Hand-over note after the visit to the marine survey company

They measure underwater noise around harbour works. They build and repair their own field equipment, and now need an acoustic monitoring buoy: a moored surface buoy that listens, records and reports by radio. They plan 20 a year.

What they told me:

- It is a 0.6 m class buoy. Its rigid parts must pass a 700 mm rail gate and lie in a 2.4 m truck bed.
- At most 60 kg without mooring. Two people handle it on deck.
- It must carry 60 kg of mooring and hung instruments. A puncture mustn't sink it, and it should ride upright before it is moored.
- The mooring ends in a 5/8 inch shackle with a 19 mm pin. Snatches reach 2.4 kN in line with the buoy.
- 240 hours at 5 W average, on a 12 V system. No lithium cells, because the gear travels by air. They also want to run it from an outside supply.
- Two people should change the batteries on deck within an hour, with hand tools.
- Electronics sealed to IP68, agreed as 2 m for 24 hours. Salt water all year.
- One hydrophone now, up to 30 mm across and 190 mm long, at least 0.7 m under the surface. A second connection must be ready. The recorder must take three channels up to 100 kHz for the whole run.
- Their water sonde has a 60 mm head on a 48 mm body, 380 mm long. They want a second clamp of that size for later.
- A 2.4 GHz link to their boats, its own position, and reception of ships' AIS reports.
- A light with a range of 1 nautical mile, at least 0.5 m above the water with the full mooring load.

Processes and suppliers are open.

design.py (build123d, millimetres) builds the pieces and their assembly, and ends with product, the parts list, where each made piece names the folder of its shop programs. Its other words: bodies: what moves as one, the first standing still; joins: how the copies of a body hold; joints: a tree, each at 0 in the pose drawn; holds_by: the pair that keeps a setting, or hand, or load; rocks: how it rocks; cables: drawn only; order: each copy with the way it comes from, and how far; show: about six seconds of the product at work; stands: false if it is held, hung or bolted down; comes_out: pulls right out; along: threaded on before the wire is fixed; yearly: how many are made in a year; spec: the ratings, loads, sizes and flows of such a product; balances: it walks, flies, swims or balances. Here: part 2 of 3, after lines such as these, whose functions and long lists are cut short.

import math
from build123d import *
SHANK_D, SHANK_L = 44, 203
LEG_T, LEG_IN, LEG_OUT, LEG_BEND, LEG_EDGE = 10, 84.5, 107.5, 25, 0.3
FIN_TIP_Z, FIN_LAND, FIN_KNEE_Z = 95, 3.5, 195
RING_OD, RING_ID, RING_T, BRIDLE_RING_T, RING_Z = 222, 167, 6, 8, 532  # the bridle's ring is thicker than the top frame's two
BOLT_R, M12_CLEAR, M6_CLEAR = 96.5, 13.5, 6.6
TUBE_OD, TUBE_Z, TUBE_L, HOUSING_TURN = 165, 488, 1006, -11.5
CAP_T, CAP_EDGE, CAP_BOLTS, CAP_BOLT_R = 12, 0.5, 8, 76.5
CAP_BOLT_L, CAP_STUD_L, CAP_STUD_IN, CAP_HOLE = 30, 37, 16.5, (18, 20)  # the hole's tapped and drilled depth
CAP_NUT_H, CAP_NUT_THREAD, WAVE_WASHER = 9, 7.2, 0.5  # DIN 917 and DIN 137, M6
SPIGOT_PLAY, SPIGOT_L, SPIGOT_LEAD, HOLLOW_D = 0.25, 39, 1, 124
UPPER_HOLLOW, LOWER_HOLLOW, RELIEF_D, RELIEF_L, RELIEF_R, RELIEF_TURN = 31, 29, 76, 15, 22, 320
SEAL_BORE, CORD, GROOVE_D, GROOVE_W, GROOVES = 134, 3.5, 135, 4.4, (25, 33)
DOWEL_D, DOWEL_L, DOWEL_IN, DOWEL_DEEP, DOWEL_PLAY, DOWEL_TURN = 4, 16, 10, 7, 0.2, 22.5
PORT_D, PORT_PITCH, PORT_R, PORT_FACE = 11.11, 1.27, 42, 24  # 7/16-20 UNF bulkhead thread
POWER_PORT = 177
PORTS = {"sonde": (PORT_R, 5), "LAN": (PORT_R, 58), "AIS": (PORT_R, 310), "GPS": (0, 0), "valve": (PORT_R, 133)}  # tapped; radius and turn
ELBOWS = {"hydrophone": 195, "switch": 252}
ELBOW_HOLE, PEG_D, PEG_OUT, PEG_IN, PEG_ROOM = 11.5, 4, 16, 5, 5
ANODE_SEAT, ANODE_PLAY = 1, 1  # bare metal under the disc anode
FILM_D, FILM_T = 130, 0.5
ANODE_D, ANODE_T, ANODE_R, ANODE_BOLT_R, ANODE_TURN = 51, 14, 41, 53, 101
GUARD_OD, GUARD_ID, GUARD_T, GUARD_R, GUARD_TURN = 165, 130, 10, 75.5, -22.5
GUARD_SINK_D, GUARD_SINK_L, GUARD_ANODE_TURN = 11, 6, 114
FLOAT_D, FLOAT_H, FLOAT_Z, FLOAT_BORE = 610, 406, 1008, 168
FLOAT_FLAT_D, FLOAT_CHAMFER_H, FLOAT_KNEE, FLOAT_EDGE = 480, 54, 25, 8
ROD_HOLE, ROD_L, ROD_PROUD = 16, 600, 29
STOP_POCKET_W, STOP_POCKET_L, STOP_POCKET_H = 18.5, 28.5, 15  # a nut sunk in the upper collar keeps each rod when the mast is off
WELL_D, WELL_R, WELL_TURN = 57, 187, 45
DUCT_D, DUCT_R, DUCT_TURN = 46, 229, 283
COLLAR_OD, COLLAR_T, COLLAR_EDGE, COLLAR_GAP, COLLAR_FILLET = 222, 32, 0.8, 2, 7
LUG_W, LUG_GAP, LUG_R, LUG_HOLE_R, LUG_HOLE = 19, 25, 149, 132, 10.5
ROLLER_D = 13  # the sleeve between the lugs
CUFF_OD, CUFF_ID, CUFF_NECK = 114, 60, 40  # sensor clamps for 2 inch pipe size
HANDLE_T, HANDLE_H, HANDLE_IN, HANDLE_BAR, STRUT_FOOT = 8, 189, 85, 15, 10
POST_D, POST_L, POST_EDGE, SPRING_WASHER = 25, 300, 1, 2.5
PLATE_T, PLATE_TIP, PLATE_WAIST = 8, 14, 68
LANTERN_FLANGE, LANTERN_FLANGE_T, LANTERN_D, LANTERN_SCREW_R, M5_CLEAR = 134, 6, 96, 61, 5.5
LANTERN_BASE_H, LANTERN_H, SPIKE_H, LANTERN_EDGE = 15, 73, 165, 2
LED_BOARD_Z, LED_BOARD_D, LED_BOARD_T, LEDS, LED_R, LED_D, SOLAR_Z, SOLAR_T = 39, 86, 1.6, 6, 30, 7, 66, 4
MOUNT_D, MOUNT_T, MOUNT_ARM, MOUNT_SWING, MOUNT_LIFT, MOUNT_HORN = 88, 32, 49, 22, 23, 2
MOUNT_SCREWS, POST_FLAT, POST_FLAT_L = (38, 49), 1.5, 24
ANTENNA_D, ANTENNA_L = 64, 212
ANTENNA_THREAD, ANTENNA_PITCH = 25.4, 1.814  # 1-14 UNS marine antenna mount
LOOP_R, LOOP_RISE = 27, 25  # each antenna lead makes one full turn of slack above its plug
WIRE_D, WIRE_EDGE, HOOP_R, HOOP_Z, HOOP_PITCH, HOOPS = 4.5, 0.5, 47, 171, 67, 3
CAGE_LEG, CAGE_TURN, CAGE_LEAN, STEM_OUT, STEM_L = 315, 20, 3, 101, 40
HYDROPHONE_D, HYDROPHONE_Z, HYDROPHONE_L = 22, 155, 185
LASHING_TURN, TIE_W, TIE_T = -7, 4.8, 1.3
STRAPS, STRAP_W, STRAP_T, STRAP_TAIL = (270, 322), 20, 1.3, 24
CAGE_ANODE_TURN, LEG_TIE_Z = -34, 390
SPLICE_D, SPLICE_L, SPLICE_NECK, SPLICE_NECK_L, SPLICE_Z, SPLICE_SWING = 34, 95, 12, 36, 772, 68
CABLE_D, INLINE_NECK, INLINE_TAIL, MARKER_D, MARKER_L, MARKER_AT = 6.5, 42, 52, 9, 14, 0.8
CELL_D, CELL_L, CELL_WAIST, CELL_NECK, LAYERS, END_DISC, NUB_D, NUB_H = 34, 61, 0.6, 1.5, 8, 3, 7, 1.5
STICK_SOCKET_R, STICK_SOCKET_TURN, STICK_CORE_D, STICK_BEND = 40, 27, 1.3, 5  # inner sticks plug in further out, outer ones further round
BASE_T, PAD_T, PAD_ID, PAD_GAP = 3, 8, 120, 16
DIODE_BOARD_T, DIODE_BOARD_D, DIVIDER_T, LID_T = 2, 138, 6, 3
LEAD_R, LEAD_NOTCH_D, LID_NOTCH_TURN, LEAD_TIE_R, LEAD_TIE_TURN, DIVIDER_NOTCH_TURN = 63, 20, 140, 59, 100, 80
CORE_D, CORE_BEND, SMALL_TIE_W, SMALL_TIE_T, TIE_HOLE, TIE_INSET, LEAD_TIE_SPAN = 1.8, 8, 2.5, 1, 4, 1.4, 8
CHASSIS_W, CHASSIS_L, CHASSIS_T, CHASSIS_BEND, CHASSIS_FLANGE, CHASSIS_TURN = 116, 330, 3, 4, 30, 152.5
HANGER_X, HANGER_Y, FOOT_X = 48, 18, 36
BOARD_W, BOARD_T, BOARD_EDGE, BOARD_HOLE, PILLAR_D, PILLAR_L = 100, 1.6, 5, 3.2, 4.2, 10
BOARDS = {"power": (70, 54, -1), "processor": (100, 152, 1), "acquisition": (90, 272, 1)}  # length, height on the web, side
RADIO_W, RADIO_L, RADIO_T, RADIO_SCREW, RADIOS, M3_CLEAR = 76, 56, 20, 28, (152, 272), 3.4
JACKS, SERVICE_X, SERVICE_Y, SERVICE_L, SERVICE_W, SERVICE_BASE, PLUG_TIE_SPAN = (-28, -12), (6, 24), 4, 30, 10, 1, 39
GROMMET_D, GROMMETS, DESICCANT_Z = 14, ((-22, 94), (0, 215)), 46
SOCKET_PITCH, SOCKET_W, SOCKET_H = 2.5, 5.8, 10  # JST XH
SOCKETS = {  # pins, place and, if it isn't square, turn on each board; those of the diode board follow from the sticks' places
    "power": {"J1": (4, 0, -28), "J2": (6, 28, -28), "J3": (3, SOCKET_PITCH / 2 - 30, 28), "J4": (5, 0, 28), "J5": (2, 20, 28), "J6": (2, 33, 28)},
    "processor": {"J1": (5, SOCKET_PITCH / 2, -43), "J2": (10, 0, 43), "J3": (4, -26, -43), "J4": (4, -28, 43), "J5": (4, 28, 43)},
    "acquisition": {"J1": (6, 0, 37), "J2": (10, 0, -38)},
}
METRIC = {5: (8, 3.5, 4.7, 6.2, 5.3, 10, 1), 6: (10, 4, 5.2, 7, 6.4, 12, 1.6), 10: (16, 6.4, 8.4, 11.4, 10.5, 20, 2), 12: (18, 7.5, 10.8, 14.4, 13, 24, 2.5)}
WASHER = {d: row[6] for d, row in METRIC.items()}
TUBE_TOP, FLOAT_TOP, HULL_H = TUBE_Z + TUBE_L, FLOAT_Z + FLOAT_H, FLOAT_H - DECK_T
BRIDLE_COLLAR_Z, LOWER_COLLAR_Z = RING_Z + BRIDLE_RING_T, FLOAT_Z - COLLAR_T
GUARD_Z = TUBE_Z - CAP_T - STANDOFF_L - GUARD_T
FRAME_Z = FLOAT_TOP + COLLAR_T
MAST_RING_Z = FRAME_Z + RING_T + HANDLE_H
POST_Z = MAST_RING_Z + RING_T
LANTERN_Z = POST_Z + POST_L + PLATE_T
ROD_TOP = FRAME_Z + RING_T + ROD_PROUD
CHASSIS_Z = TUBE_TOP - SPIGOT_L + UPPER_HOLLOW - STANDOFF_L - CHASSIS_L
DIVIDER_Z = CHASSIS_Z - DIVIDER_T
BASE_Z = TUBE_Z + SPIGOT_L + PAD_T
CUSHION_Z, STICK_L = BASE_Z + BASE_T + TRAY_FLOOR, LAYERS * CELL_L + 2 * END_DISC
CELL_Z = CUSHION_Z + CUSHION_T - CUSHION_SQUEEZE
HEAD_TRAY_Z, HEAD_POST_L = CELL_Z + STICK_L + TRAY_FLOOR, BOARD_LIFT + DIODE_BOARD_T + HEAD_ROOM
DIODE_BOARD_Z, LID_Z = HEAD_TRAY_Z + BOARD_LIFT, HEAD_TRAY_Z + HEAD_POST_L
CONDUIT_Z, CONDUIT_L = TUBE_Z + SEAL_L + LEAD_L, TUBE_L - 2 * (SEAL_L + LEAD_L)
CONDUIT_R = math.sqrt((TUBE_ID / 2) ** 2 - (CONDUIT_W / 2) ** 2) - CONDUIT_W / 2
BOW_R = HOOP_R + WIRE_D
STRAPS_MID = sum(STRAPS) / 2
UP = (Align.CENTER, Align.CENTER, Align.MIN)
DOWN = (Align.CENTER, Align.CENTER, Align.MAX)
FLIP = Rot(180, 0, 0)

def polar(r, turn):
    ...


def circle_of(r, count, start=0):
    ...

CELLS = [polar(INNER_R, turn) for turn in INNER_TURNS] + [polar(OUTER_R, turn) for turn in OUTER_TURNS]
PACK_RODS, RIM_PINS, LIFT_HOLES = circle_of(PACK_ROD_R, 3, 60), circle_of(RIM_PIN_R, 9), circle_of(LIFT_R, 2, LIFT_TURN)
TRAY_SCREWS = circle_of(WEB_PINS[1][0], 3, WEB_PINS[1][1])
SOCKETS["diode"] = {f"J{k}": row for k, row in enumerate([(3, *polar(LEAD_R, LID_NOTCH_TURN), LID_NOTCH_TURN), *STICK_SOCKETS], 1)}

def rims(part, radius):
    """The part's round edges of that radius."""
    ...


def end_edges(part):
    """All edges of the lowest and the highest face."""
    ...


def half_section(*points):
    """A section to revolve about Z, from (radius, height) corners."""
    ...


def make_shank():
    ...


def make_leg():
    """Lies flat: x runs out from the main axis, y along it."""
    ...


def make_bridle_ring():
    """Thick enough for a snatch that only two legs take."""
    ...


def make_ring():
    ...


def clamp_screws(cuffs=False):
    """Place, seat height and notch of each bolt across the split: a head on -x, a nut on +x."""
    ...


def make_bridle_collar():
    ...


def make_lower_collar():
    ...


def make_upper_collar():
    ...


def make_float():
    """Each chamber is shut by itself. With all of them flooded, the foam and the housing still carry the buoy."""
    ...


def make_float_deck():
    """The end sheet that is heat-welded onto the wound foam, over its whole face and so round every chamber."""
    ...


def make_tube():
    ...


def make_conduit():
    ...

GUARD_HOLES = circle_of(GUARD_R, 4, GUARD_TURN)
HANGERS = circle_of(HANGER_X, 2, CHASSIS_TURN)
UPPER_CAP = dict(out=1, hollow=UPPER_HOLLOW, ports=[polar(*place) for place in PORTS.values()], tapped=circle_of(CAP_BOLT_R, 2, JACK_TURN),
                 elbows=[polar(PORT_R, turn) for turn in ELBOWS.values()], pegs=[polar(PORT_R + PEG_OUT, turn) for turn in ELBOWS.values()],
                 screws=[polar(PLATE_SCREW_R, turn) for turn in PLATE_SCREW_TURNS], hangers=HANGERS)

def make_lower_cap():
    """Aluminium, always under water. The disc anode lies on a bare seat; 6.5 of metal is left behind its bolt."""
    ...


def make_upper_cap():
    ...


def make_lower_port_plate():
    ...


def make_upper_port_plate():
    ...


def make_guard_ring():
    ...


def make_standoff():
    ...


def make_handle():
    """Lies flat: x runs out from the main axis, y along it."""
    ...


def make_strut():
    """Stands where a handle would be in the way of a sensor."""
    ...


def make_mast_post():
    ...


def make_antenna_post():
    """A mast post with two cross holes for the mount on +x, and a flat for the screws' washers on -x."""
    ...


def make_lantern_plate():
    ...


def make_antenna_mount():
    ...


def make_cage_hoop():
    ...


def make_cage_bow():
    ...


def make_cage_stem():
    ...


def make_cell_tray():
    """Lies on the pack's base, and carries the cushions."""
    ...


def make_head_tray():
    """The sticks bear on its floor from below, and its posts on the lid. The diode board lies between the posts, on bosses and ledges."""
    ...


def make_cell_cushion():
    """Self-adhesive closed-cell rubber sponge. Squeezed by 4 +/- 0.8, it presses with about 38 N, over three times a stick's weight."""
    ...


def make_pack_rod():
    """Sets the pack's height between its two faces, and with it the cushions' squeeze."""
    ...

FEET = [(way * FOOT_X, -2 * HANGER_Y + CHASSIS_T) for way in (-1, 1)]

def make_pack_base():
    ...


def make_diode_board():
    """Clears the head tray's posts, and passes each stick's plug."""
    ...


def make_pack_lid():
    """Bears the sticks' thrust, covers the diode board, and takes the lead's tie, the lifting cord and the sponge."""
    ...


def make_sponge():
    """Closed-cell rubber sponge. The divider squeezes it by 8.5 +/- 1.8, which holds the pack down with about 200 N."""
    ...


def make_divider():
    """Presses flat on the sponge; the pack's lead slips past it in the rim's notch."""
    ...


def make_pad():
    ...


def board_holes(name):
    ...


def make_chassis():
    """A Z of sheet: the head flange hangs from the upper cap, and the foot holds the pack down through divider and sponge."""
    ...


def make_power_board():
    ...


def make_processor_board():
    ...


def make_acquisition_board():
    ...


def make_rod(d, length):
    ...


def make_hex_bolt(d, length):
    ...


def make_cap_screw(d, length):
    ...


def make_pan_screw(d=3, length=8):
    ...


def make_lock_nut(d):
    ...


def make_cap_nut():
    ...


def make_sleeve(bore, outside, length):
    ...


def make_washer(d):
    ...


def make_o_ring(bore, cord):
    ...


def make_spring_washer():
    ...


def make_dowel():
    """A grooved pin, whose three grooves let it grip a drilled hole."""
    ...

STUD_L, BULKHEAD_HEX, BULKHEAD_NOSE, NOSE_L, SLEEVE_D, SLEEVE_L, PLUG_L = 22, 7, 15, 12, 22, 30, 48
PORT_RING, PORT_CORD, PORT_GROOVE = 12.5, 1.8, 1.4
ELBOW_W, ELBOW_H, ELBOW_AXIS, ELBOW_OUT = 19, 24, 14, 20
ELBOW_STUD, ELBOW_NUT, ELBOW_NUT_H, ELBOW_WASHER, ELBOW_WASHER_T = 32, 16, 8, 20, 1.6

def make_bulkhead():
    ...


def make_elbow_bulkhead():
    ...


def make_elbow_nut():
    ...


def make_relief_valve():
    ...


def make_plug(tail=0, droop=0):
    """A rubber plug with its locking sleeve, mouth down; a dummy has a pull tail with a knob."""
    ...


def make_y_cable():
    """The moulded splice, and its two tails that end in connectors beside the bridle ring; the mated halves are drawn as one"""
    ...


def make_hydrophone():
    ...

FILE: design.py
def make_sonde():
    """Its head sits in the upper collar's clamp; its body hangs in the float's well."""
    with BuildPart() as sonde:
        Cylinder(CUFF_ID / 2, COLLAR_T + 6, align=UP)
        Cylinder(24, FLOAT_H - 30, align=DOWN)
        chamfer(end_edges(sonde), 2)
        Cylinder(2.5, FLOAT_H - 2, align=DOWN)
        with Locations((0, 0, COLLAR_T + 6)):
            Cone(9, 4.5, 26, align=UP)
    return sonde.part


def make_antenna():
    r = ANTENNA_D / 2
    with BuildPart() as antenna:
        with BuildSketch(Plane.XZ):
            with BuildLine():
                Polyline((0, ANTENNA_L), (0, -MOUNT_T), (ANTENNA_THREAD / 2, -MOUNT_T), (ANTENNA_THREAD / 2, 0), (r, 0), (r, 0.55 * ANTENNA_L))
                ogive = TangentArc((r, 0.55 * ANTENNA_L), (11, ANTENNA_L - 7), tangent=(0, 1))
                TangentArc((0, ANTENNA_L), ogive @ 1, tangent=(1, 0))
            make_face()
        revolve(axis=Axis.Z)
        fillet(rims(antenna, r).sort_by(Axis.Z)[0], 2)
    return antenna.part


BOOT_L = 58


def make_antenna_boot(bore):
    with BuildPart() as boot:
        revolve(half_section((bore / 2, 0), (11, 0), (11, -28), (bore / 2 + 2, -BOOT_L), (bore / 2, -BOOT_L)), Axis.Z)
    return boot.part


def make_lantern_base():
    with BuildPart() as base:
        Cylinder(LANTERN_FLANGE / 2, LANTERN_FLANGE_T, align=UP)
        fillet(base.edges().sort_by(Axis.Z)[-1], LANTERN_EDGE / 2)
        Cylinder(55.5, LANTERN_BASE_H, align=UP)
        fillet(base.edges().sort_by(Axis.Z)[-1], 3)
        Cylinder(LED_BOARD_D / 2 + 1, LED_BOARD_Z, align=UP)
        with PolarLocations(LANTERN_SCREW_R, 4):
            Hole(M5_CLEAR / 2)
    return base.part


def make_lantern_lens():
    """The clear cover, with the bird spike on its crown."""
    r, foot = LANTERN_D / 2, LANTERN_BASE_H
    with BuildPart() as lens:
        with BuildSketch(Plane.XZ):
            with BuildLine():
                Polyline((r, LANTERN_H), (r, foot + 10), (r + 2, foot + 8), (r + 2, foot), (r - 3, foot), (r - 3, LANTERN_H - 2), (0, LANTERN_H - 2), (0, SPIKE_H),
                         (1.2, SPIKE_H), (3, LANTERN_H + 28), (6, LANTERN_H + 26), (6, LANTERN_H + 21), (9, LANTERN_H + 19), (9, LANTERN_H + 14))
                RadiusArc((9, LANTERN_H + 14), (r, LANTERN_H), 2 * r)
            make_face()
        revolve(axis=Axis.Z)
        fillet(rims(lens, r).sort_by(Axis.Z)[-1], LANTERN_EDGE)
        with Locations((0, 0, foot + 10)):
            with PolarLocations(r, 48):
                Box(1.6, 2.5, 16, align=UP, mode=Mode.SUBTRACT)
    return lens.part


def make_lantern_board():
    """The pale disc with its ring of LEDs."""
    with BuildPart() as board:
        with Locations((0, 0, LED_BOARD_Z)):
            Cylinder(LED_BOARD_D / 2, LED_BOARD_T, align=UP)
            with PolarLocations(LED_R, LEDS, 30):
                Cylinder(LED_D / 2, LED_BOARD_T + LED_D / 2, align=UP)
        fillet(board.edges().group_by(Axis.Z)[-1], LED_D / 3)
    return board.part


def make_lantern_core():
    """The reflector post, and the solar cell above it."""
    z, r, top = LED_BOARD_Z + LED_BOARD_T, LED_BOARD_D / 2, SOLAR_Z + SOLAR_T
    with BuildPart() as core:
        revolve(half_section((0, z), (16, z), (16, SOLAR_Z), (r, SOLAR_Z), (r, top), (0, top)), Axis.Z)
    return core.part


def make_disc_anode():
    with BuildPart() as anode:
        Cylinder(ANODE_D / 2, ANODE_T, align=DOWN)
        chamfer(anode.edges().sort_by(Axis.Z)[0], 1)
        with Locations((ANODE_BOLT_R - ANODE_R, 0)):
            Hole(M6_CLEAR / 2)
    return anode.part


def make_block_anode():
    with BuildPart() as anode:
        with Locations((-4, 0)):
            Box(20, 38, 22, align=UP)
        fillet(anode.edges().filter_by(Axis.Z), 5)
        Hole(6 / 2)
    return anode.part


def make_wire_anode():
    """Its origin is the middle of the hoop that it clamps; its two halves and their screw are drawn as one"""
    with BuildPart() as anode:
        with Locations(Location((HOOP_R - 1, 0, 0), (90, 0, 0))):
            Cylinder(9.5, 25)
        chamfer(rims(anode, 9.5), 1)
        with Locations(Location((HOOP_R - 1, 0, -5), (90, 0, 0))):
            Cylinder(2.5, 25 / 2 + 4, align=UP)
        Torus(HOOP_R, WIRE_D / 2, mode=Mode.SUBTRACT)
    return anode.part


def make_lashing():
    """Four cable ties that sling the hydrophone in the middle hoop."""
    with BuildPart() as lashing:
        with PolarLocations(0, 2, angular_range=180):
            Box(2 * HOOP_R, 2 * TIE_T, TIE_W - 1)
        Cylinder(HYDROPHONE_D / 2 + TIE_T, TIE_W)
        Hole(HYDROPHONE_D / 2)
        with PolarLocations(HOOP_R, 4):
            Cylinder(WIRE_D / 2 + TIE_T, TIE_W, rotation=(90, 0, 0))
        Torus(HOOP_R, WIRE_D / 2, mode=Mode.SUBTRACT)
    return lashing.part


def band(points, thickness, width, head):
    """A strap or tie drawn tight round the corners that it holds, with its head on the first side."""
    with BuildPart() as part:
        with BuildSketch() as inside:
            Polygon(*points, align=None)
        with BuildSketch(mode=Mode.PRIVATE) as outside:
            offset(inside.sketch, thickness, mode=Mode.ADD)
            a, b = Vector(*points[0]), Vector(*points[1])
            with Locations(Location((a + b) / 2, math.degrees(math.atan2((b - a).Y, (b - a).X)))):
                Rectangle(*head, align=(Align.CENTER, Align.MAX))
        extrude(outside.sketch - inside.sketch, width / 2, both=True)
    return part.part


LEG_SECTION = [(LEG_OUT, LEG_T / 2), (LEG_IN, LEG_T / 2), (LEG_IN, -LEG_T / 2), (LEG_OUT, -LEG_T / 2)]


def round_leg(x, d, room=0):
    """The leg's section with a wire or cable of size d lying on its face at x."""
    top = -LEG_T / 2 - d
    return [*LEG_SECTION[:3], (x - d / 2 - room, top), (x + d / 2 + room, top), LEG_SECTION[3]]


def make_strap():
    """Its free end runs on past the leg."""
    turn = band(round_leg(STEM_OUT, WIRE_D, 1.5), STRAP_T, STRAP_W, (20, 2 * STRAP_T))
    with BuildPart() as strap:
        add(turn)
        with Locations((LEG_IN + 3, LEG_T / 2 + STRAP_T)):
            Box(STRAP_TAIL, STRAP_T, STRAP_W, align=(Align.MAX, Align.MIN, Align.CENTER))
    return strap.part


LEG_MID = (LEG_IN + LEG_OUT) / 2


def make_leg_tie():
    return band(round_leg(LEG_MID, CABLE_D + 0.5), TIE_T, TIE_W, (6, 6))


def make_rod_tie():
    """Holds the splice's neck to the end of a tie rod."""
    with BuildPart() as tie:
        with BuildSketch():
            with Locations((SPLICE_NECK / 2, 0)):
                SlotCenterToCenter(SPLICE_NECK, SPLICE_NECK + 2 * TIE_T)
                SlotCenterToCenter(SPLICE_NECK, SPLICE_NECK, mode=Mode.SUBTRACT)
            with Locations((SPLICE_NECK / 2, SPLICE_NECK / 2)):
                Rectangle(9, 7, align=(Align.CENTER, Align.MIN))
        extrude(amount=TIE_W, both=True)
    return tie.part


def make_lead_tie():
    """Holds the pack's lead down on the lid, through two holes."""
    x = LEAD_TIE_SPAN / 2 - TIE_INSET
    return band([(x, CORE_D), (-x, CORE_D), (-x, -LID_T), (x, -LID_T)], SMALL_TIE_T, SMALL_TIE_W, (4, 4))


def make_plug_tie():
    """Straps the fixed halves of both service plugs to the chassis's head, through two holes."""
    x, shoulder, top = PLUG_TIE_SPAN / 2 - TIE_INSET, (SERVICE_X[1] - SERVICE_X[0] + SERVICE_W) / 2, SERVICE_BASE + SERVICE_W
    half = [(x, -CHASSIS_T), (x, SERVICE_BASE), (shoulder, top)]
    return band([half[2], *[(-a, b) for a, b in half[::-1]], *half[:2]], SMALL_TIE_T, SMALL_TIE_W, (4, 4))


def make_cell_stick():
    """The sleeve draws in a little at each weld between two cells. The minus strip runs up under it, and both cores leave by the nub."""
    r, welds = CELL_D / 2, [END_DISC + k * CELL_L for k in range(1, LAYERS)]
    waists = [corner for z in welds for corner in ((r, z - CELL_NECK), (r - CELL_WAIST, z - CELL_NECK / 2), (r, z))]
    with BuildPart() as stick:
        revolve(half_section((0, 0), (r, 0), *waists, (r, STICK_L), (0, STICK_L)), Axis.Z)
        Cylinder(NUB_D / 2, STICK_L + NUB_H, align=UP)
    return stick.part


def make_radio(jacks):
    with BuildPart() as radio:
        Box(RADIO_W, RADIO_L, RADIO_T, align=UP)
        fillet(radio.edges().filter_by(Axis.Z), 3)
        with GridLocations(2 * RADIO_SCREW, 0, 2, 1):
            Cylinder(1.5, 6, align=UP, mode=Mode.SUBTRACT)
        with Locations(*[Location((x, RADIO_L / 2, RADIO_T / 2), (-90, 0, 0)) for x in jacks]):
            Cylinder(4, 10, align=UP)
        with Locations((RADIO_SCREW / 2, -RADIO_L / 2, RADIO_T / 2)):
            Box(20, 12, SOCKET_W)
    return radio.part


def make_socket(pins):
    """A header with its keyed plug in it."""
    length = (pins + 1) * SOCKET_PITCH
    with BuildPart() as socket:
        Box(length, SOCKET_W, 7, align=UP)
        Box(length - 1.8, SOCKET_W - 1.6, SOCKET_H, align=UP)
    return socket.part


def make_service_plug():
    """A keyed, latching pair on a self-adhesive base, with the fixed half on -y; the free half, on +y, is drawn as one with it"""
    with BuildPart() as pair:
        Box(SERVICE_W + 6, SERVICE_L / 2, SERVICE_BASE, align=UP)
        with Locations((0, 0, SERVICE_BASE)):
            Box(SERVICE_W, SERVICE_L, SERVICE_W, align=UP)
        with Locations((0, SERVICE_L / 4, SERVICE_BASE + SERVICE_W)):
            Box(4, SERVICE_L / 2, 3, align=UP)
    return pair.part


def make_grommet():
    r, t = GROMMET_D / 2, CHASSIS_T
    with BuildPart() as grommet:
        revolve(half_section((4, -2), (r + 1, -2), (r + 1, 0), (r, 0), (r, t), (r + 1, t), (r + 1, t + 2), (4, t + 2)), Axis.Z)
    return grommet.part


def make_desiccant():
    with BuildPart() as sachet:
        Box(70, 56, 14, align=UP)
        fillet(sachet.edges().group_by(Axis.Z)[-1], 6)
    return sachet.part


# ---------------------------------------------------------------- pose


def knee_centre(corner, run, rise, radius):
    """Radius and height of the centre of the round between a slope and the straight above it."""
    return corner[0] - radius, corner[1] + radius * math.tan(math.atan2(run, rise) / 2)


FIN_CENTRE = knee_centre((LEG_OUT, FIN_KNEE_Z), LEG_OUT - SHANK_D / 2 - FIN_LAND, FIN_KNEE_Z - FIN_TIP_Z, LEG_BEND)
KNEE_CENTRE = knee_centre((FLOAT_D / 2, FLOAT_Z + FLOAT_CHAMFER_H), (FLOAT_D - FLOAT_FLAT_D) / 2, FLOAT_CHAMFER_H, FLOAT_KNEE)


def resting_pose():
    fin, knee, slope, k = FIN_CENTRE, KNEE_CENTRE, 0, math.sqrt(0.5)
    for _ in range(20):
        c, s = math.cos(slope), math.sin(slope)
        height = (fin[0] + LEG_T / 2) * k * c - fin[1] * s + LEG_BEND * math.hypot(k * c, s)
        slope += (knee[0] * c - knee[1] * s + FLOAT_KNEE - height) / (knee[1] - fin[1])
    return math.degrees(slope), height


SLOPE, TIP_HEIGHT = resting_pose()
BUOY = Pos(0, 0, TIP_HEIGHT) * Rot(SLOPE - 90, 0, 0)
HOUSING = BUOY * Rot(0, 0, HOUSING_TURN)
INSIDE = HOUSING * Rot(0, 0, CHASSIS_TURN)
CAGE = BUOY * Rot(0, 0, CAGE_LEG) * Pos(STEM_OUT, -(LEG_T + WIRE_D) / 2, STRAPS_MID) * Rot(0, CAGE_LEAN, 0) * Rot(0, 0, 90 - CAGE_TURN) * Pos(-BOW_R, 0, -STRAPS_MID)
QUARTERS = (0, 90, 180, 270)


def up(z):
    return Pos(0, 0, z)


def on(frame, r, turn, z):
    """A place at that radius, turn and height, with x pointing outward."""
    return frame * Rot(0, 0, turn) * Pos(r, 0, z)


def upright(frame, turn, z, thickness):
    """Stands a flat piece in a plane through the main axis."""
    return on(frame, 0, turn, z) * Rot(90, 0, 0) * up(-thickness / 2)


def on_web(z, side):
    """A face of the chassis's web, with z pointing away from it and y up the buoy."""
    face = Location(Plane((0, CHASSIS_T * (side > 0) - HANGER_Y, CHASSIS_Z + z), (-side, 0, 0), (0, side, 0)))
    return INSIDE * face


def through_bolts(places, grip, d):
    """For bolts whose work begins at each place's z = 0: the places of bolt, first washer, second washer and nut."""
    return ([p * up(WASHER[d]) for p in places], list(places), [p * up(-grip) * FLIP for p in places], [p * up(-grip - WASHER[d]) * FLIP for p in places])


collar_halves = {
    "Bridle collar": [on(BUOY, 0, 45 + turn, BRIDLE_COLLAR_Z) for turn in (0, 180)],
    "Lower collar": [on(HOUSING, 0, WELL_TURN + turn, LOWER_COLLAR_Z) for turn in (0, 180)],
    "Upper collar": [on(HOUSING, 0, WELL_TURN + turn, FLOAT_TOP) for turn in (0, 180)],
}
clamp_seats = [(half * Pos(x, seat, COLLAR_T / 2) * Rot(-90, 0, 0), 2 * seat)
               for name, halves in collar_halves.items() for half in halves for x, seat, _ in clamp_screws(name == "Upper collar") if x < 0]
clamps = [sum(places, []) for places in zip(*[through_bolts([seat], grip, 6) for seat, grip in clamp_seats])]
clevis_seats = [collar_halves[name][1] * Pos(LUG_GAP / 2 + LUG_W, LUG_HOLE_R, COLLAR_T / 2) * Rot(0, 90, 0) for name in ("Lower collar", "Upper collar")]
clevises = through_bolts(clevis_seats, LUG_GAP + 2 * LUG_W, 10)
bridle_bolts = through_bolts([on(BUOY, BOLT_R, turn, RING_Z) * FLIP for turn in QUARTERS], BRIDLE_RING_T + COLLAR_T, 12)
rod_seats = [on(HOUSING, BOLT_R, turn, LOWER_COLLAR_Z) * FLIP for turn in QUARTERS] + [on(HOUSING, BOLT_R, turn, FRAME_Z + RING_T) for turn in QUARTERS]
rod_stops = [on(HOUSING, BOLT_R, turn, FRAME_Z - STOP_POCKET_H) * Rot(0, 0, 90) for turn in QUARTERS]
post_seats = [on(HOUSING, BOLT_R, turn, MAST_RING_Z) * FLIP for turn in QUARTERS] + [on(HOUSING, BOLT_R, turn, LANTERN_Z) for turn in QUARTERS]
lantern_screws = through_bolts([on(HOUSING, LANTERN_SCREW_R, 45 + turn, LANTERN_Z + LANTERN_FLANGE_T) for turn in QUARTERS], LANTERN_FLANGE_T + PLATE_T, 5)
lower_face, upper_face = TUBE_Z - CAP_T, TUBE_TOP + CAP_T
cap_seats = [HOUSING * Pos(*xy, z) * way for z, way in ((lower_face, FLIP), (upper_face, Rot())) for xy in circle_of(CAP_BOLT_R, CAP_BOLTS)]
anode_seats = [on(HOUSING, ANODE_BOLT_R, ANODE_TURN, lower_face + ANODE_SEAT - ANODE_T) * FLIP, on(HOUSING, GUARD_R, GUARD_ANODE_TURN, GUARD_Z) * FLIP]
hanger_seats = [HOUSING * Pos(*xy, CHASSIS_Z + CHASSIS_L - CHASSIS_T) * FLIP for xy in HANGERS]
foot_bolts = through_bolts([INSIDE * Pos(*xy, DIVIDER_Z) * FLIP for xy in FEET], DIVIDER_T + CHASSIS_T, 6)
bolt_seats, nut_seats = cap_seats[:CAP_BOLTS], cap_seats[CAP_BOLTS:]
port = {name: on(HOUSING, *place, upper_face) for name, place in PORTS.items()} | {name: on(HOUSING, PORT_R, turn, upper_face) for name, turn in ELBOWS.items()}
port["power"] = on(HOUSING, PORT_R, POWER_PORT, lower_face) * FLIP
straight_ports, elbow_ports = ("power", "sonde", "LAN", "AIS", "GPS"), tuple(ELBOWS)
plug = {name: port[name] * up(BULKHEAD_HEX) for name in straight_ports} | {name: port[name] * Pos(ELBOW_OUT, 0, ELBOW_AXIS) * Rot(0, 90, 0) for name in elbow_ports}
elbow_backs = [port[name] * up(UPPER_HOLLOW - SPIGOT_L - CAP_T) * FLIP for name in elbow_ports]
antenna_posts = [on(HOUSING, BOLT_R, turn, POST_Z) * Rot(0, 0, 180 + MOUNT_SWING) for turn in (90, 270)]
mounts = [post * up(MOUNT_LIFT) for post in antenna_posts]
mount_seats = [post * Pos(POST_FLAT - POST_D / 2, 0, z) * Rot(0, -90, 0) for post in antenna_posts for z in MOUNT_SCREWS]
antennas = [mount * Pos(MOUNT_ARM, 0, MOUNT_T) for mount in mounts]
sonde = on(HOUSING, WELL_R, WELL_TURN, FLOAT_TOP)
splice_rod = on(HOUSING, BOLT_R, 270, 0) * Rot(0, 0, SPLICE_SWING)
splice = splice_rod * Pos(SPLICE_NECK, 0, SPLICE_Z)
spare_connector = on(BUOY, 124, 257, 497) * Rot(0, 2, 0)
inline_connector = on(BUOY, 120, 231, 505) * Rot(0, 8, 0)
boards = {name: on_web(z, side) * up(PILLAR_L - CHASSIS_T) for name, (_, z, side) in BOARDS.items()} | {"diode": INSIDE * up(DIODE_BOARD_Z)}
pillars = [boards[name] * Pos(*xy, -PILLAR_L) for name in BOARDS for xy in board_holes(name)]
socket = {(name, ref): boards[name] * Location((x, y, DIODE_BOARD_T if name == "diode" else BOARD_T), sum(turn)) for name in SOCKETS for ref, (_, x, y, *turn) in SOCKETS[name].items()}
sockets_of = {pins: [key for key in socket if SOCKETS[key[0]][key[1]][0] == pins] for pins in (2, 3, 4, 5, 6, 10)}
radios = [on_web(z, -1) for z in RADIOS]
radio_plugs = [place * Pos(RADIO_SCREW / 2, -RADIO_L / 2 - 6, RADIO_T / 2) * Rot(90, 0, 0) for place in radios]
radio_jacks = {name: place * Pos(x, RADIO_L / 2 + 10, RADIO_T / 2) * Rot(-90, 0, 0) for name, place, x in zip(("LAN", "AIS", "GPS"), (radios[0], *2 * radios[1:]), (JACKS[0], *JACKS))}
service_plugs = [INSIDE * Pos(x, SERVICE_Y, CHASSIS_Z + CHASSIS_L) for x in SERVICE_X]
lead_tie = on(INSIDE, LEAD_TIE_R, LEAD_TIE_TURN, LID_Z + LID_T)
lantern = HOUSING * up(LANTERN_Z)

if __name__ == "__main__":
    leg, ring, handle, strut, standoff, post, mount = make_leg(), make_ring(), make_handle(), make_strut(), make_standoff(), make_mast_post(), make_antenna_mount()
    bridle_collar, lower_collar, upper_collar = make_bridle_collar(), make_lower_collar(), make_upper_collar()
    hoop, stick, cushion, antenna_post = make_cage_hoop(), make_cell_stick(), make_cell_cushion(), make_antenna_post()
    spring_washer, roller = make_spring_washer(), make_sleeve(LUG_HOLE, ROLLER_D, LUG_GAP)
    cap_bolt, cap_stud, cap_nut, wave_washer = make_hex_bolt(6, CAP_BOLT_L), make_rod(6, CAP_STUD_L), make_cap_nut(), make_sleeve(*METRIC[6][4:6], WAVE_WASHER)
    washer, lock_nut = {d: make_washer(d) for d in METRIC}, {d: make_lock_nut(d) for d in METRIC}
    bridle_bolt, post_bolt, clevis_bolt, short_bolt, lid_screw = (make_hex_bolt(*size) for size in ((12, 65), (12, 40), (10, 80), (6, 25), (5, 16)))
    post_screw, clamp_screw, long_screw, lantern_screw, mount_screw, base_screw = (make_cap_screw(*size) for size in ((12, 35), (6, 55), (6, 80), (5, 25), (5, 40), (5, 16)))
    pan_screw, tray_screw = make_pan_screw(), make_pan_screw(2.9, 9.5)
    tie_rod, pack_rod, dowel, pillar, grommet = make_rod(12, ROD_L), make_pack_rod(), make_dowel(), make_sleeve(3, PILLAR_D, PILLAR_L), make_grommet()
    cap_seal, port_seal, bulkhead, elbow, cable_plug = make_o_ring(SEAL_BORE, CORD), make_o_ring(PORT_RING, PORT_CORD), make_bulkhead(), make_elbow_bulkhead(), make_plug()
    elbow_washer, elbow_nut = make_sleeve(ELBOW_HOLE, ELBOW_WASHER, ELBOW_WASHER_T), make_elbow_nut()
    service_plug, strap = make_service_plug(), make_strap()
    header = {pins: make_socket(pins) for pins in sockets_of}
    assembly = Compound(children=[
        HOUSING * up(TUBE_Z) * make_tube(),  # Tube-1
        INSIDE * Pos(CONDUIT_R, 0, CONDUIT_Z) * make_conduit(),  # Conduit-1
        *[place * up(CAP_STUD_L - CAP_STUD_IN - CAP_T) * cap_stud for place in nut_seats],  # Cap stud
        HOUSING * up(FLOAT_Z) * make_float(),  # Float-1
        HOUSING * up(FLOAT_Z + HULL_H) * make_float_deck(),  # Float deck-1
        BUOY * make_shank(),  # Shank-1
        *[upright(BUOY, 45 + turn, 0, LEG_T) * leg for turn in QUARTERS],  # Leg

        BUOY * up(RING_Z) * make_bridle_ring(),  # Bridle ring-1
        *[HOUSING * up(z) * ring for z in (FRAME_Z, MAST_RING_Z)],  # Ring
        *[upright(HOUSING, turn, FRAME_Z + RING_T, HANDLE_T) * handle for turn in (135, 315)],  # Handle
        *[upright(HOUSING, turn, FRAME_Z + RING_T, HANDLE_T) * strut for turn in (45, 225)],  # Strut
        *[place * bridle_collar for place in collar_halves["Bridle collar"]],  # Bridle collar
        *[place * lower_collar for place in collar_halves["Lower collar"]],  # Lower collar
        *[place * upper_collar for place in collar_halves["Upper collar"]],  # Upper collar
        *[place * clamp_screw for place in clamps[0]],  # Clamp screw
        *[place * washer[6] for place in clamps[1] + clamps[2]],  # Clamp washer
        *[place * lock_nut[6] for place in clamps[3]],  # Clamp nut
        *[place * up(-LUG_W - LUG_GAP) * roller for place in clevis_seats],  # Clevis sleeve
        *[place * clevis_bolt for place in clevises[0]],  # Clevis bolt
        *[place * washer[10] for place in clevises[1] + clevises[2]],  # Clevis washer
        *[place * lock_nut[10] for place in clevises[3]],  # Clevis nut
        *[place * bridle_bolt for place in bridle_bolts[0]],  # Bridle bolt
        *[place * washer[12] for place in bridle_bolts[1] + bridle_bolts[2]],  # Bridle washer
        *[place * lock_nut[12] for place in bridle_bolts[3]],  # Bridle nut
        *[on(HOUSING, BOLT_R, turn, ROD_TOP) * tie_rod for turn in QUARTERS],  # Tie rod
        *[place * lock_nut[12] for place in rod_stops],  # Rod stop nut
        *[place * washer[12] for place in rod_seats],  # Rod washer
        *[place * up(WASHER[12]) * lock_nut[12] for place in rod_seats],  # Rod nut
        HOUSING * up(TUBE_Z) * make_lower_cap(),  # Lower cap-1
        HOUSING * up(TUBE_TOP) * make_upper_cap(),  # Upper cap-1
        *[HOUSING * up(z) * cap_seal for z in [TUBE_Z + z for z in GROOVES] + [TUBE_TOP - z for z in GROOVES]],  # Cap seal
        *[on(HOUSING, CAP_BOLT_R, DOWEL_TURN, z) * dowel for z in (TUBE_Z + DOWEL_IN - DOWEL_L, TUBE_TOP - DOWEL_IN)],  # Dowel
        *[place * washer[6] for place in cap_seats],  # Cap washer
        *[place * up(WASHER[6]) * cap_bolt for place in bolt_seats],  # Cap bolt
        *[place * up(WASHER[6]) * wave_washer for place in nut_seats],  # Cap wave washer
        *[place * up(WASHER[6] + WAVE_WASHER) * cap_nut for place in nut_seats],  # Cap nut
        HOUSING * up(lower_face - FILM_T) * make_lower_port_plate(),  # Lower port plate-1
        HOUSING * up(upper_face) * make_upper_port_plate(),  # Upper port plate-1
        *[HOUSING * Pos(*xy, upper_face + FILM_T) * pan_screw for xy in UPPER_CAP["screws"]],  # Plate screw
        *[port[name] * up(PORT_GROOVE / 2) * port_seal for name in straight_ports + elbow_ports + ("valve",)],  # Port seal
        *[port[name] * bulkhead for name in straight_ports[:2]],  # Bulkhead connector
        *[port[name] * bulkhead for name in straight_ports[2:]],  # Coax bulkhead
        *[port[name] * elbow for name in elbow_ports],  # Elbow connector
        *[place * elbow_washer for place in elbow_backs],  # Elbow washer
        *[place * up(ELBOW_WASHER_T) * elbow_nut for place in elbow_backs],  # Elbow nut
        port["valve"] * make_relief_valve(),  # Relief valve-1
        plug["power"] * Rot(0, 0, 60) * make_plug(tail=74, droop=10),  # Dummy plug-1
        plug["switch"] * make_plug(tail=54),  # Switch plug-1
        *[plug[name] * cable_plug for name in ("sonde", "LAN", "AIS", "GPS", "hydrophone")],  # Cable plug
        on(HOUSING, ANODE_R, ANODE_TURN, lower_face + ANODE_SEAT) * make_disc_anode(),  # Cap anode-1
        on(HOUSING, GUARD_R, GUARD_ANODE_TURN, GUARD_Z + GUARD_T) * make_block_anode(),  # Guard anode-1
        *[place * washer[6] for place in anode_seats],  # Anode washer
        *[place * up(WASHER[6]) * short_bolt for place in anode_seats],  # Anode bolt
        HOUSING * up(GUARD_Z) * make_guard_ring(),  # Guard ring-1
        *[HOUSING * Pos(*xy, GUARD_Z + GUARD_T) * standoff for xy in GUARD_HOLES],  # Standoff
        *[HOUSING * Pos(*xy, GUARD_Z + GUARD_SINK_L) * FLIP * long_screw for xy in GUARD_HOLES],  # Standoff screw
        *[on(HOUSING, BOLT_R, turn, POST_Z) * post for turn in (0, 180)],  # Mast post
        *[place * antenna_post for place in antenna_posts],  # Antenna post
        *[place * washer[12] for place in post_seats],  # Post washer
        *[place * up(WASHER[12]) * spring_washer for place in post_seats],  # Post lock washer
        *[place * up(WASHER[12] + SPRING_WASHER) * post_screw for place in post_seats[:4]],  # Post screw
        *[place * up(WASHER[12] + SPRING_WASHER) * post_bolt for place in post_seats[4:]],  # Post bolt
        HOUSING * up(POST_Z + POST_L) * make_lantern_plate(),  # Lantern plate-1
        on(HOUSING, 0, 45, LANTERN_Z) * make_lantern_base(),  # Lantern base-1
        lantern * make_lantern_board(),  # Lantern board-1
        lantern * make_lantern_core(),  # Lantern LED-1
        lantern * make_lantern_lens(),  # Lantern lens-1
        *[place * lantern_screw for place in lantern_screws[0]],  # Lantern screw
        *[place * washer[5] for place in lantern_screws[1] + lantern_screws[2]],  # Lantern washer
        *[place * lock_nut[5] for place in lantern_screws[3]],  # Lantern nut
        *[place * mount for place in mounts],  # Antenna mount
        *[place * washer[5] for place in mount_seats],  # Mount washer
        *[place * up(WASHER[5]) * mount_screw for place in mount_seats],  # Mount screw
        antennas[0] * make_antenna(),  # Antenna-1
        antennas[0] * up(-MOUNT_T) * make_antenna_boot(6),  # Antenna boot-1
        antennas[1] * make_antenna(),  # AIS GPS antenna-1
        antennas[1] * up(-MOUNT_T) * make_antenna_boot(9),  # AIS GPS antenna boot-1
        sonde * make_sonde(),  # Sonde-1
        *[CAGE * up(HOOP_Z + k * HOOP_PITCH) * hoop for k in range(HOOPS)],  # Cage hoop
        CAGE * up(HOOP_Z) * make_cage_stem(),  # Cage stem-1
        on(CAGE, 0, 90, HOOP_Z - WIRE_D) * make_cage_bow(),  # Cage bow-1
        on(CAGE, 0, CAGE_ANODE_TURN, HOOP_Z + (HOOPS - 1) * HOOP_PITCH) * make_wire_anode(),  # Cage anode-1
        CAGE * up(HYDROPHONE_Z) * make_hydrophone(),  # Hydrophone-1
        on(CAGE, 0, LASHING_TURN, HOOP_Z + HOOP_PITCH) * make_lashing(),  # Lashing-1
        *[on(BUOY, 0, CAGE_LEG, z) * strap for z in STRAPS],  # Strap
        on(BUOY, 0, 135, LEG_TIE_Z) * FLIP * make_leg_tie(),  # Leg tie-1
        splice * make_y_cable(),  # Y cable-1
        splice_rod * up(ROD_TOP - ROD_L + 12) * make_rod_tie(),  # Rod tie-1
        INSIDE * up(TUBE_Z + SPIGOT_L) * make_pad(),  # Pad-1
        INSIDE * up(BASE_Z) * make_pack_base(),  # Pack base-1
        *[INSIDE * Pos(*xy, BASE_Z + BASE_T) * pack_rod for xy in PACK_RODS],  # Pack rod
        *[INSIDE * Pos(*xy, BASE_Z) * FLIP * base_screw for xy in PACK_RODS],  # Base screw
        INSIDE * up(BASE_Z + BASE_T) * make_cell_tray(),  # Cell tray-1
        *[INSIDE * Pos(*xy, CUSHION_Z) * cushion for xy in CELLS],  # Cell cushion
        *[INSIDE * Pos(*xy, CELL_Z) * stick for xy in CELLS],  # Cell stick
        INSIDE * up(HEAD_TRAY_Z) * make_head_tray(),  # Head tray-1
        boards["diode"] * make_diode_board(),  # Diode board-1
        *[boards["diode"] * Pos(*xy, DIODE_BOARD_T) * tray_screw for xy in TRAY_SCREWS],  # Tray screw
        INSIDE * up(LID_Z) * make_pack_lid(),  # Pack lid-1
        *[INSIDE * Pos(*xy, LID_Z + LID_T) * lid_screw for xy in PACK_RODS],  # Lid screw
        INSIDE * up(LID_Z + LID_T) * make_sponge(),  # Sponge-1
        lead_tie * Rot(90, 0, 0) * make_lead_tie(),  # Lead tie-1
        *[HOUSING * Pos(*xy, CHASSIS_Z + CHASSIS_L) * standoff for xy in HANGERS],  # Standoff
        *[place * long_screw for place in hanger_seats],  # Standoff screw
        INSIDE * up(CHASSIS_Z) * make_chassis(),  # Chassis-1
        INSIDE * up(DIVIDER_Z) * make_divider(),  # Divider-1
        *[place * short_bolt for place in foot_bolts[0]],  # Foot bolt
        *[place * washer[6] for place in foot_bolts[1] + foot_bolts[2]],  # Foot washer
        *[place * lock_nut[6] for place in foot_bolts[3]],  # Foot nut
        *[place * pillar for place in pillars],  # Pillar
        boards["power"] * make_power_board(),  # Power board-1
        boards["processor"] * make_processor_board(),  # Processor board-1
        boards["acquisition"] * make_acquisition_board(),  # Acquisition board-1
        *[place * up(PILLAR_L + BOARD_T) * pan_screw for place in pillars],  # Board screw
        radios[0] * make_radio(JACKS[:1]),  # LAN radio-1
        radios[1] * make_radio(JACKS),  # AIS receiver-1
        *[place * Pos(way * RADIO_SCREW, 0, -CHASSIS_T) * FLIP * pan_screw for place in radios for way in (-1, 1)],  # Radio screw
        *[socket[key] * header[2] for key in sockets_of[2]],  # Socket 2 way
        *[socket[key] * header[3] for key in sockets_of[3]],  # Socket 3 way
        *[socket[key] * header[4] for key in sockets_of[4]],  # Socket 4 way
        *[socket[key] * header[5] for key in sockets_of[5]],  # Socket 5 way
        *[socket[key] * header[6] for key in sockets_of[6]],  # Socket 6 way
        *[socket[key] * header[10] for key in sockets_of[10]],  # Socket 10 way
        *[place * service_plug for place in service_plugs],  # Service plug
        INSIDE * Pos(sum(SERVICE_X) / 2, 0, CHASSIS_Z + CHASSIS_L) * Rot(90, 0, 0) * make_plug_tie(),  # Plug tie-1
        *[on_web(z, -1) * Pos(x, 0, -CHASSIS_T) * grommet for x, z in GROMMETS],  # Grommet
        on_web(DESICCANT_Z, 1) * make_desiccant(),  # Desiccant-1
    ])


def copies(name, first, last=None):
    return [f"{name}-{k}" for k in range(first, (last or first) + 1)]


def made(name, material, finish):
    return {name: {"folder": name.lower().replace(" ", "_"), "material": material, "finish": finish}}


def stainless(size, *names):
    return {name: {"bought": size, "material": "stainless steel 316", "finish": "stainless steel"} for name in names}


def unit(name, sold_as, material, finish, grams, **more):
    return {name: {"bought": sold_as, "material": material, "finish": finish, "grams": grams, **more}}


def thread(male, d, pitch, start, end):
    return {"male": male, "d": d, "pitch": pitch, "from": list(start), "to": list(end)}


def point(place, x=0, y=0, z=0):
    return [round(v, 2) for v in (place * Pos(x, y, z)).position]


def way(place, x=0, y=0, z=1):
    return [round(v, 5) for v in (place * Pos(x, y, z)).position - place.position]


def put(names, direction=None, travel=0):
    names = [names] if isinstance(names, str) else names
    return {"put": names} | ({"from": direction, "travel": travel} if direction else {})


def sideways(name, places, travel, first=1):
    """Puts the copies one by one: in from the side between the frame's uprights, then down their own z axis."""
    return [{"put": [f"{name}-{first + k}"], "path": [way(place, z=travel), way(place, 150, 0, 0)]} for k, place in enumerate(places)]


def bolted(name, bolt, places, travel, span=None):
    """Washer, bolt, washer and nut of each through bolt, or of those in the span."""
    count, steps = len(places[0]), []
    for k in span or range(count):
        head, tail = way(places[0][k]), way(places[3][k])
        steps += [put(f"{name} washer-{k + 1}", head, travel), put(f"{name} {bolt}-{k + 1}", head, travel + 80),
                  put(f"{name} washer-{count + k + 1}", tail, travel), put(f"{name} nut-{k + 1}", tail, travel)]
    return steps


def collar_steps(name, span):
    halves = [put(f"{name}-{k + 1}", way(half, 0, 1, 0), 150) for k, half in enumerate(collar_halves[name])]
    return halves + bolted("Clamp", "screw", clamps, 60, span)


def tied(*names):
    return [{"put": [name], "in_place": "tied"} for name in names]


def course(points, bend):
    """Places and directions along a lead. With a bend radius it runs straight and rounds each corner; without, it curves through every point."""
    spots = [Vector(*p) for p in points]
    runs = [b - a for a, b in zip(spots, spots[1:])]
    stations = [(spots[0], runs[0].normalized())]
    for spot, before, after in zip(spots[1:], runs, runs[1:]):
        a, b = before.normalized(), after.normalized()
        if bend:
            half = math.radians(a.get_angle(b)) / 2
            short, inward = bend * math.tan(half), (b - a).normalized() * bend * (1 / math.cos(half) - 1)
            stations += [(spot - a * short, a)] * ((spot - a * short - stations[-1][0]).length > 0.5) + [(spot + inward, (a + b).normalized()), (spot + b * short, b)]
        else:
            stations.append((spot, (a * after.length + b * before.length).normalized()))
    return [*stations, (spots[-1], runs[-1].normalized())]


def drawn(d, stations, finish):
    return {"d": d, "finish": finish, "through": [["buoy", [round(v, 2) for v in spot], [round(v, 3) for v in run]] for spot, run in stations]}


def cable(d, *points, finish="black rubber", bend=0):
    return drawn(d, course(points, bend), finish)


def pair(*points, live="red plastic", d=CORE_D, bend=0, start=INSIDE):
    """A live core and its return, side by side at the pitch of a socket's pins; they begin in line with the x axis of start."""
    across, cores = Vector(*way(start, 1, 0, 0)), ([], [])
    for spot, run in course(points, bend):
        across = (across - run * across.dot(run)).normalized()
        for side, core in zip((-1, 1), cores):
            core.append((spot + across * side * SOCKET_PITCH / 2, run))
    return [drawn(d, core, finish) for core, finish in zip(cores, (live, "black plastic"))]


def at(r, turn, z):
    return point(on(BUOY, r, turn, z))


def within(x, y, z):
    return point(INSIDE, x, y, z)


def out_of(place, start, run):
    """Two points that leave a place along its z axis."""
    return [point(place, z=start), point(place, z=start + run)]


def lead(board_name, ref):
    aside = SOCKET_PITCH / 2 * (SOCKETS[board_name][ref][0] == 3)
    return out_of(socket[board_name, ref] * Pos(-aside, 0), SOCKET_H, 6)


def stud(name):
    return out_of(port[name], -(ELBOW_STUD if name in ELBOWS else STUD_L), -12)


def service(k, side):
    """Two points that leave a service plug: its free half (side 1) or its fixed one (side -1)."""
    return [point(service_plugs[k], y=side * (SERVICE_L / 2 + run), z=SERVICE_BASE + SERVICE_W / 2) for run in (0, 12)]


def stick_lead(k):
    """From the socket on the diode board over to the k-th stick's nub."""
    place, arch = socket["diode", f"J{k + 2}"], SOCKET_H + STICK_BEND
    corners = point(place, z=SOCKET_H), point(place, z=arch), within(*CELLS[k], DIODE_BOARD_Z + DIODE_BOARD_T + arch), within(*CELLS[k], CELL_Z + STICK_L + NUB_H)
    return pair(*corners, d=STICK_CORE_D, bend=STICK_BEND, start=place)


def slack(first, second, top, bottom):
    """The corners of a fold that hangs between two places beside the chassis."""
    return [within(*first, top), within(*first, bottom), within(*second, bottom), within(*second, SERVICE_Z)]


def coax(d, name, antenna, side, turn):
    """From a port's plug through a service loop, which lies toward that turn, and up through an antenna's boot."""
    place, rise, out = antenna * Pos(0, side, -MOUNT_T), Vector(*ABOVE), Vector(*way(on(HOUSING, 0, turn, 0), 1, 0, 0))
    start, tip = Vector(*point(plug[name], z=PLUG_L)), Vector(*point(place, z=-BOOT_L))
    drift, loop = tip - start - rise * (tip - start).dot(rise), []
    for k in range(13):
        along, across = polar(LOOP_R, 30 * k)
        spot = start + rise * (LOOP_RISE + across) + out * (LOOP_R - along) + drift * (1 - math.cos(math.pi * k / 12)) / 2
        run = rise * along + out * across + drift * math.sin(math.pi * k / 12) / 4
        loop.append((spot, run.normalized()))
    return drawn(d, [(start, rise), *loop, (tip, rise), (Vector(*point(place)), rise)], "black rubber")


def lantern_wire(side, finish):
    """From the solar cell to the LED board, inside the lens."""
    return cable(1, *[point(lantern, *polar(38, 180 + side * turn), z) for turn, z in ((10, SOLAR_Z), (26, 58), (22, 48), (4, LED_BOARD_Z + LED_BOARD_T))], finish=finish)


def knot(place, turns):
    """The rope's turns round its standing part, which runs along the place's z axis."""
    steps = range(round(6 * turns) + 1)
    return cable(ROPE_D, *[point(place, *polar(ROPE_D - 1, 60 * k), ROPE_D * (k / 6 - turns / 2)) for k in steps], finish=ROPE)


def between(a, b):
    """A place midway from a to b, with z along the way."""
    a, b = Vector(*a), Vector(*b)
    return Location(Plane((a + b) / 2, z_dir=b - a))


def round_bolt(place):
    """The rope's way round a clevis bolt that lies along the place's z axis."""
    return [point(place, *polar((ROPE_D + ROLLER_D) / 2, turn)) for turn in (90, 135, 180, 225, 270)] + [point(place, 24, -13)]


def on_leg(turn, r, side, z):
    return point(on(BUOY, r, turn, z), y=side)


ROPE_D, ROPE = 15, "#9c9482 fabric"
SERVICE_Z, ON_LID = CHASSIS_Z + CHASSIS_L + SERVICE_BASE + SERVICE_W / 2, LID_Z + LID_T + CORE_D / 2
BOWLINE, STOPPER = (at(172, 325, 983), at(200, 335, 991)), (at(333, 7, 1108), at(349, 14, 1112))
lower_clevis, upper_clevis = (seat * up(-LUG_GAP / 2 - LUG_W) for seat in clevis_seats)
ABOVE, BELOW = way(BUOY), way(BUOY, z=-1)
STEEL, ACETAL, LANTERN = "stainless steel 316", "acetal (POM)", "solar LED marine lantern 1 NM, self-contained with its own battery, 0.5 W"
PORT_THREAD = [thread(True, PORT_D, PORT_PITCH, (0, 0, 0), (0, 0, -STUD_L))]
ANTENNA_THREADS = [thread(True, ANTENNA_THREAD, ANTENNA_PITCH, (0, 0, 0), (0, 0, -MOUNT_T))]
LAN_ANTENNA, COMBINED_ANTENNA = "2.4 GHz marine antenna in a bullet radome, 1-14 mount", "combined 162 MHz AIS helix and 1575 MHz GPS antenna in a bullet radome, two leads, 1-14 mount"
RADIO_THREADS = [thread(False, 3, 0.5, (x, 0, 0), (x, 0, 6)) for x in (-RADIO_SCREW, RADIO_SCREW)]
socket_copy = {key: f"Socket {pins} way-{k + 1}" for pins, keys in sockets_of.items() for k, key in enumerate(keys)}
board_copy = {name: f"{name.capitalize()} board-1" for name in SOCKETS}
DUCT, POWER_INSIDE = HOUSING_TURN + DUCT_TURN, polar(PORT_R, POWER_PORT - CHASSIS_TURN)
UPRIGHTS = copies("Handle", 1, 2) + copies("Strut", 1, 2)


def fitted_board(name):
    steps = [put(board_copy[name]), put([copy for key, copy in socket_copy.items() if key[0] == name], way(boards[name]), 15)]
    return {"group": f"{name} board", "steps": steps}


product = {
    "name": "Acoustic monitoring buoy, 0.6 m",
    "yearly": 20,
    "pieces": {
        **made("Shank", STEEL, "stainless steel"), **made("Leg", STEEL, "stainless steel"), **made("Bridle ring", STEEL, "stainless steel"), **made("Ring", STEEL, "stainless steel"),
        **made("Handle", STEEL, "stainless steel"), **made("Strut", STEEL, "stainless steel"), **made("Guard ring", STEEL, "stainless steel"),
        **made("Cage hoop", STEEL, "stainless steel"), **made("Cage bow", STEEL, "stainless steel"), **made("Cage stem", STEEL, "stainless steel"),
        **made("Float", "foam", "#e3b80c plastic"), **made("Float deck", "foam", "#e3b80c plastic"),
        **made("Tube", "PVC", "#55575f plastic"), **made("Conduit", "PVC", "white plastic"), **made("Bridle collar", "PVC", "#66727e plastic"),
        **made("Lower collar", "HDPE", "#1b1e28 plastic"), **made("Upper collar", "HDPE", "#1b1e28 plastic"), **made("Standoff", ACETAL, "black plastic"),
        **made("Lower cap", "aluminium 6061-T6", "#202124 anodised"), **made("Upper cap", "PVC", "#202124 plastic"),
        **made("Lower port plate", "PC", "#b4bac4 plastic"), **made("Upper port plate", "PC", "#b4bac4 plastic"),
        **made("Mast post", "HDPE", "white plastic"), **made("Antenna post", "HDPE", "white plastic"),
        **made("Lantern plate", "HDPE", "white plastic"), **made("Antenna mount", "HDPE", "white plastic"),
        **made("Cell tray", "PA12", "white plastic"), **made("Head tray", "PA12", "white plastic"), **made("Pack rod", "aluminium 6061-T6", "aluminium"),
        **made("Pack lid", "aluminium 5052-H32", "aluminium"), **made("Sponge", "foam", "black rubber"),
        **made("Pack base", "aluminium 5052-H32", "aluminium"), **made("Cell cushion", "foam", "black rubber"),
        **made("Pad", "rubber EPDM", "black rubber"), **made("Divider", ACETAL, "white plastic"), **made("Chassis", "aluminium 5052-H32", "aluminium"),
        **made("Diode board", "FR4", "green"), **made("Power board", "FR4", "green"), **made("Processor board", "FR4", "green"), **made("Acquisition board", "FR4", "green"),
        # Screws that have neither lock nut nor lock washer come with a nylon patch on the thread, but for the cap and anode bolts
        **stainless("ISO4017 M12x65", "Bridle bolt"), **stainless("ISO4017 M12x40", "Post bolt"), **stainless("ISO4017 M10x80", "Clevis bolt"),
        **stainless("ISO4762 M12x35", "Post screw"),  # a long straight key reaches it through the lower ring's rod hole
        **stainless("ISO4017 M6x25", "Anode bolt", "Foot bolt"), **stainless(f"ISO4017 M6x{CAP_BOLT_L}", "Cap bolt"),
        **stainless(f"ROD M6x{CAP_STUD_L}", "Cap stud"), **stainless("DIN137 M6", "Cap wave washer"),
        **stainless("ISO4762 M6x55", "Clamp screw"), **stainless("ISO4762 M6x80", "Standoff screw"), **stainless("ISO4762 M5x25", "Lantern screw"),
        **stainless("ISO4762 M5x40", "Mount screw"), **stainless("ISO4017 M5x16", "Lid screw"), **stainless("ISO4762 M5x16", "Base screw"),
        **stainless("ISO7045 M3x8", "Board screw", "Radio screw", "Plate screw"), **stainless("TAPPING 2.9x9.5", "Tray screw"),
        **stainless(f"ROD M12x{ROD_L}", "Tie rod"), **stainless(f"STANDOFF M3x{PILLAR_L}", "Pillar"),
        **stainless("ISO7040 M12", "Bridle nut", "Rod nut", "Rod stop nut"), **stainless("ISO7040 M10", "Clevis nut"), **stainless("ISO7040 M6", "Clamp nut", "Foot nut"),
        **stainless("ISO7040 M5", "Lantern nut"),
        **stainless("ISO7089 M12", "Bridle washer", "Rod washer", "Post washer"), **stainless("ISO7089 M10", "Clevis washer"), **stainless("ISO7089 M5", "Lantern washer", "Mount washer"),
        **stainless("ISO7089 M6", "Clamp washer", "Cap washer", "Anode washer", "Foot washer"),
        **unit("Post lock washer", "spring lock washer DIN 127 B, 12", STEEL, "stainless steel", 4), **unit("Dowel", f"grooved pin ISO 8740, {DOWEL_D} x {DOWEL_L}", STEEL, "stainless steel", 1.5),
        **unit("Cap nut", "low closed hexagon nut DIN 917, M6", STEEL, "stainless steel", 4.5, threads=[thread(False, 6, 1, (0, 0, 0), (0, 0, CAP_NUT_THREAD))]),
        "Cap seal": {"bought": f"ORING {SEAL_BORE}x{CORD}", "material": "rubber NBR"},
        "Port seal": {"bought": f"ORING {PORT_RING}x{PORT_CORD}", "material": "rubber NBR"},
        **unit("Bulkhead connector", "wet-mate bulkhead connector, 4 way, 7/16-20, 300 V 5 A", STEEL, "stainless steel", 40, threads=PORT_THREAD),
        **unit("Coax bulkhead", "wet-mate coax bulkhead connector, 50 ohm, 7/16-20", STEEL, "stainless steel", 40, threads=PORT_THREAD),
        **unit("Elbow connector", "wet-mate right-angle bulkhead connector with locating peg, 6 recessed sockets, 7/16-20, 300 V 5 A", "brass C360", "brass", 75,
               threads=[thread(True, PORT_D, PORT_PITCH, (0, 0, 0), (0, 0, -ELBOW_STUD))]),
        **unit("Elbow washer", "plain washer 7/16 inch", STEEL, "stainless steel", 2.5),
        **unit("Elbow nut", "thin lock nut 7/16-20 UNF", STEEL, "stainless steel", 7, threads=[thread(False, PORT_D, PORT_PITCH, (0, 0, 0), (0, 0, ELBOW_NUT_H))]),
        **unit("Relief valve", "pressure relief and purge valve, 0.34 bar, 7/16-20", "aluminium 6061-T6", "aluminium", 35, threads=PORT_THREAD),
        **unit("Dummy plug", "wet-mate dummy plug with locking sleeve", "rubber CR", "black rubber", 22),
        **unit("Switch plug", "wet-mate shorting plug with locking sleeve", "rubber CR", "black rubber", 22),
        **unit("Cable plug", "wet-mate cable plug with locking sleeve", "rubber CR", "black rubber", 20),
        **unit("Y cable", "moulded underwater Y cable with two wet-mate in-line connectors, 6 way", "rubber CR", "black rubber", 200),
        **unit("Hydrophone", "hydrophone with preamplifier, 10 Hz to 200 kHz, 5 V 5 mA", "TPU", "black rubber", 130),
        **unit("Sonde", "water temperature and conductivity sonde, RS-232, 5 V 0.1 W", ACETAL, "black plastic", 500),
        **unit("Cap anode", "zinc disc anode 51 x 14", "zinc", "zinc", 200),
        **unit("Guard anode", "zinc block anode, tapped M6", "zinc", "zinc", 110, threads=[thread(False, 6, 1, (0, 0, 0), (0, 0, 22))]),
        **unit("Cage anode", "zinc clamp-on wire anode 19 x 25", "zinc", "#c8c8c0 paint", 48),
        **unit("Lantern base", LANTERN, "PC", "#e8b810 plastic", 230), **unit("Lantern LED", LANTERN, "PC", "#20222c plastic", 60), **unit("Lantern lens", LANTERN, "PC", "clear", 110),
        **unit("Lantern board", LANTERN, "PC", "#c4ccd8 plastic", 18),
        **unit("Antenna", LAN_ANTENNA, "ASA", "white plastic", 220, threads=ANTENNA_THREADS), **unit("Antenna boot", LAN_ANTENNA, "rubber EPDM", "black rubber", 25),
        **unit("AIS GPS antenna", COMBINED_ANTENNA, "ASA", "white plastic", 220, threads=ANTENNA_THREADS), **unit("AIS GPS antenna boot", COMBINED_ANTENNA, "rubber EPDM", "black rubber", 25),
        **unit("Lashing", "cable ties 4.8 mm", "PA6", "black plastic", 2, flexible=True), **unit("Leg tie", "cable tie 4.8 x 150", "PA6", "black plastic", 1, flexible=True),
        **unit("Rod tie", "cable tie 9 x 150", "PA6", "black plastic", 2, flexible=True), **unit("Strap", "hook-and-loop webbing strap 20 mm", "PA6", "#26272c fabric", 4, flexible=True),
        **unit("Lead tie", "cable tie 2.5 x 100", "PA6", "black plastic", 0.2, flexible=True), **unit("Plug tie", "cable tie 2.5 x 150", "PA6", "black plastic", 0.3, flexible=True),
        **unit("Cell stick", "welded and sleeved stick of eight alkaline D cells LR20 with a two-core lead and JST XH plug, 12 V 17 Ah", "steel DC01", "#2f5fa8 plastic", LAYERS * 140),
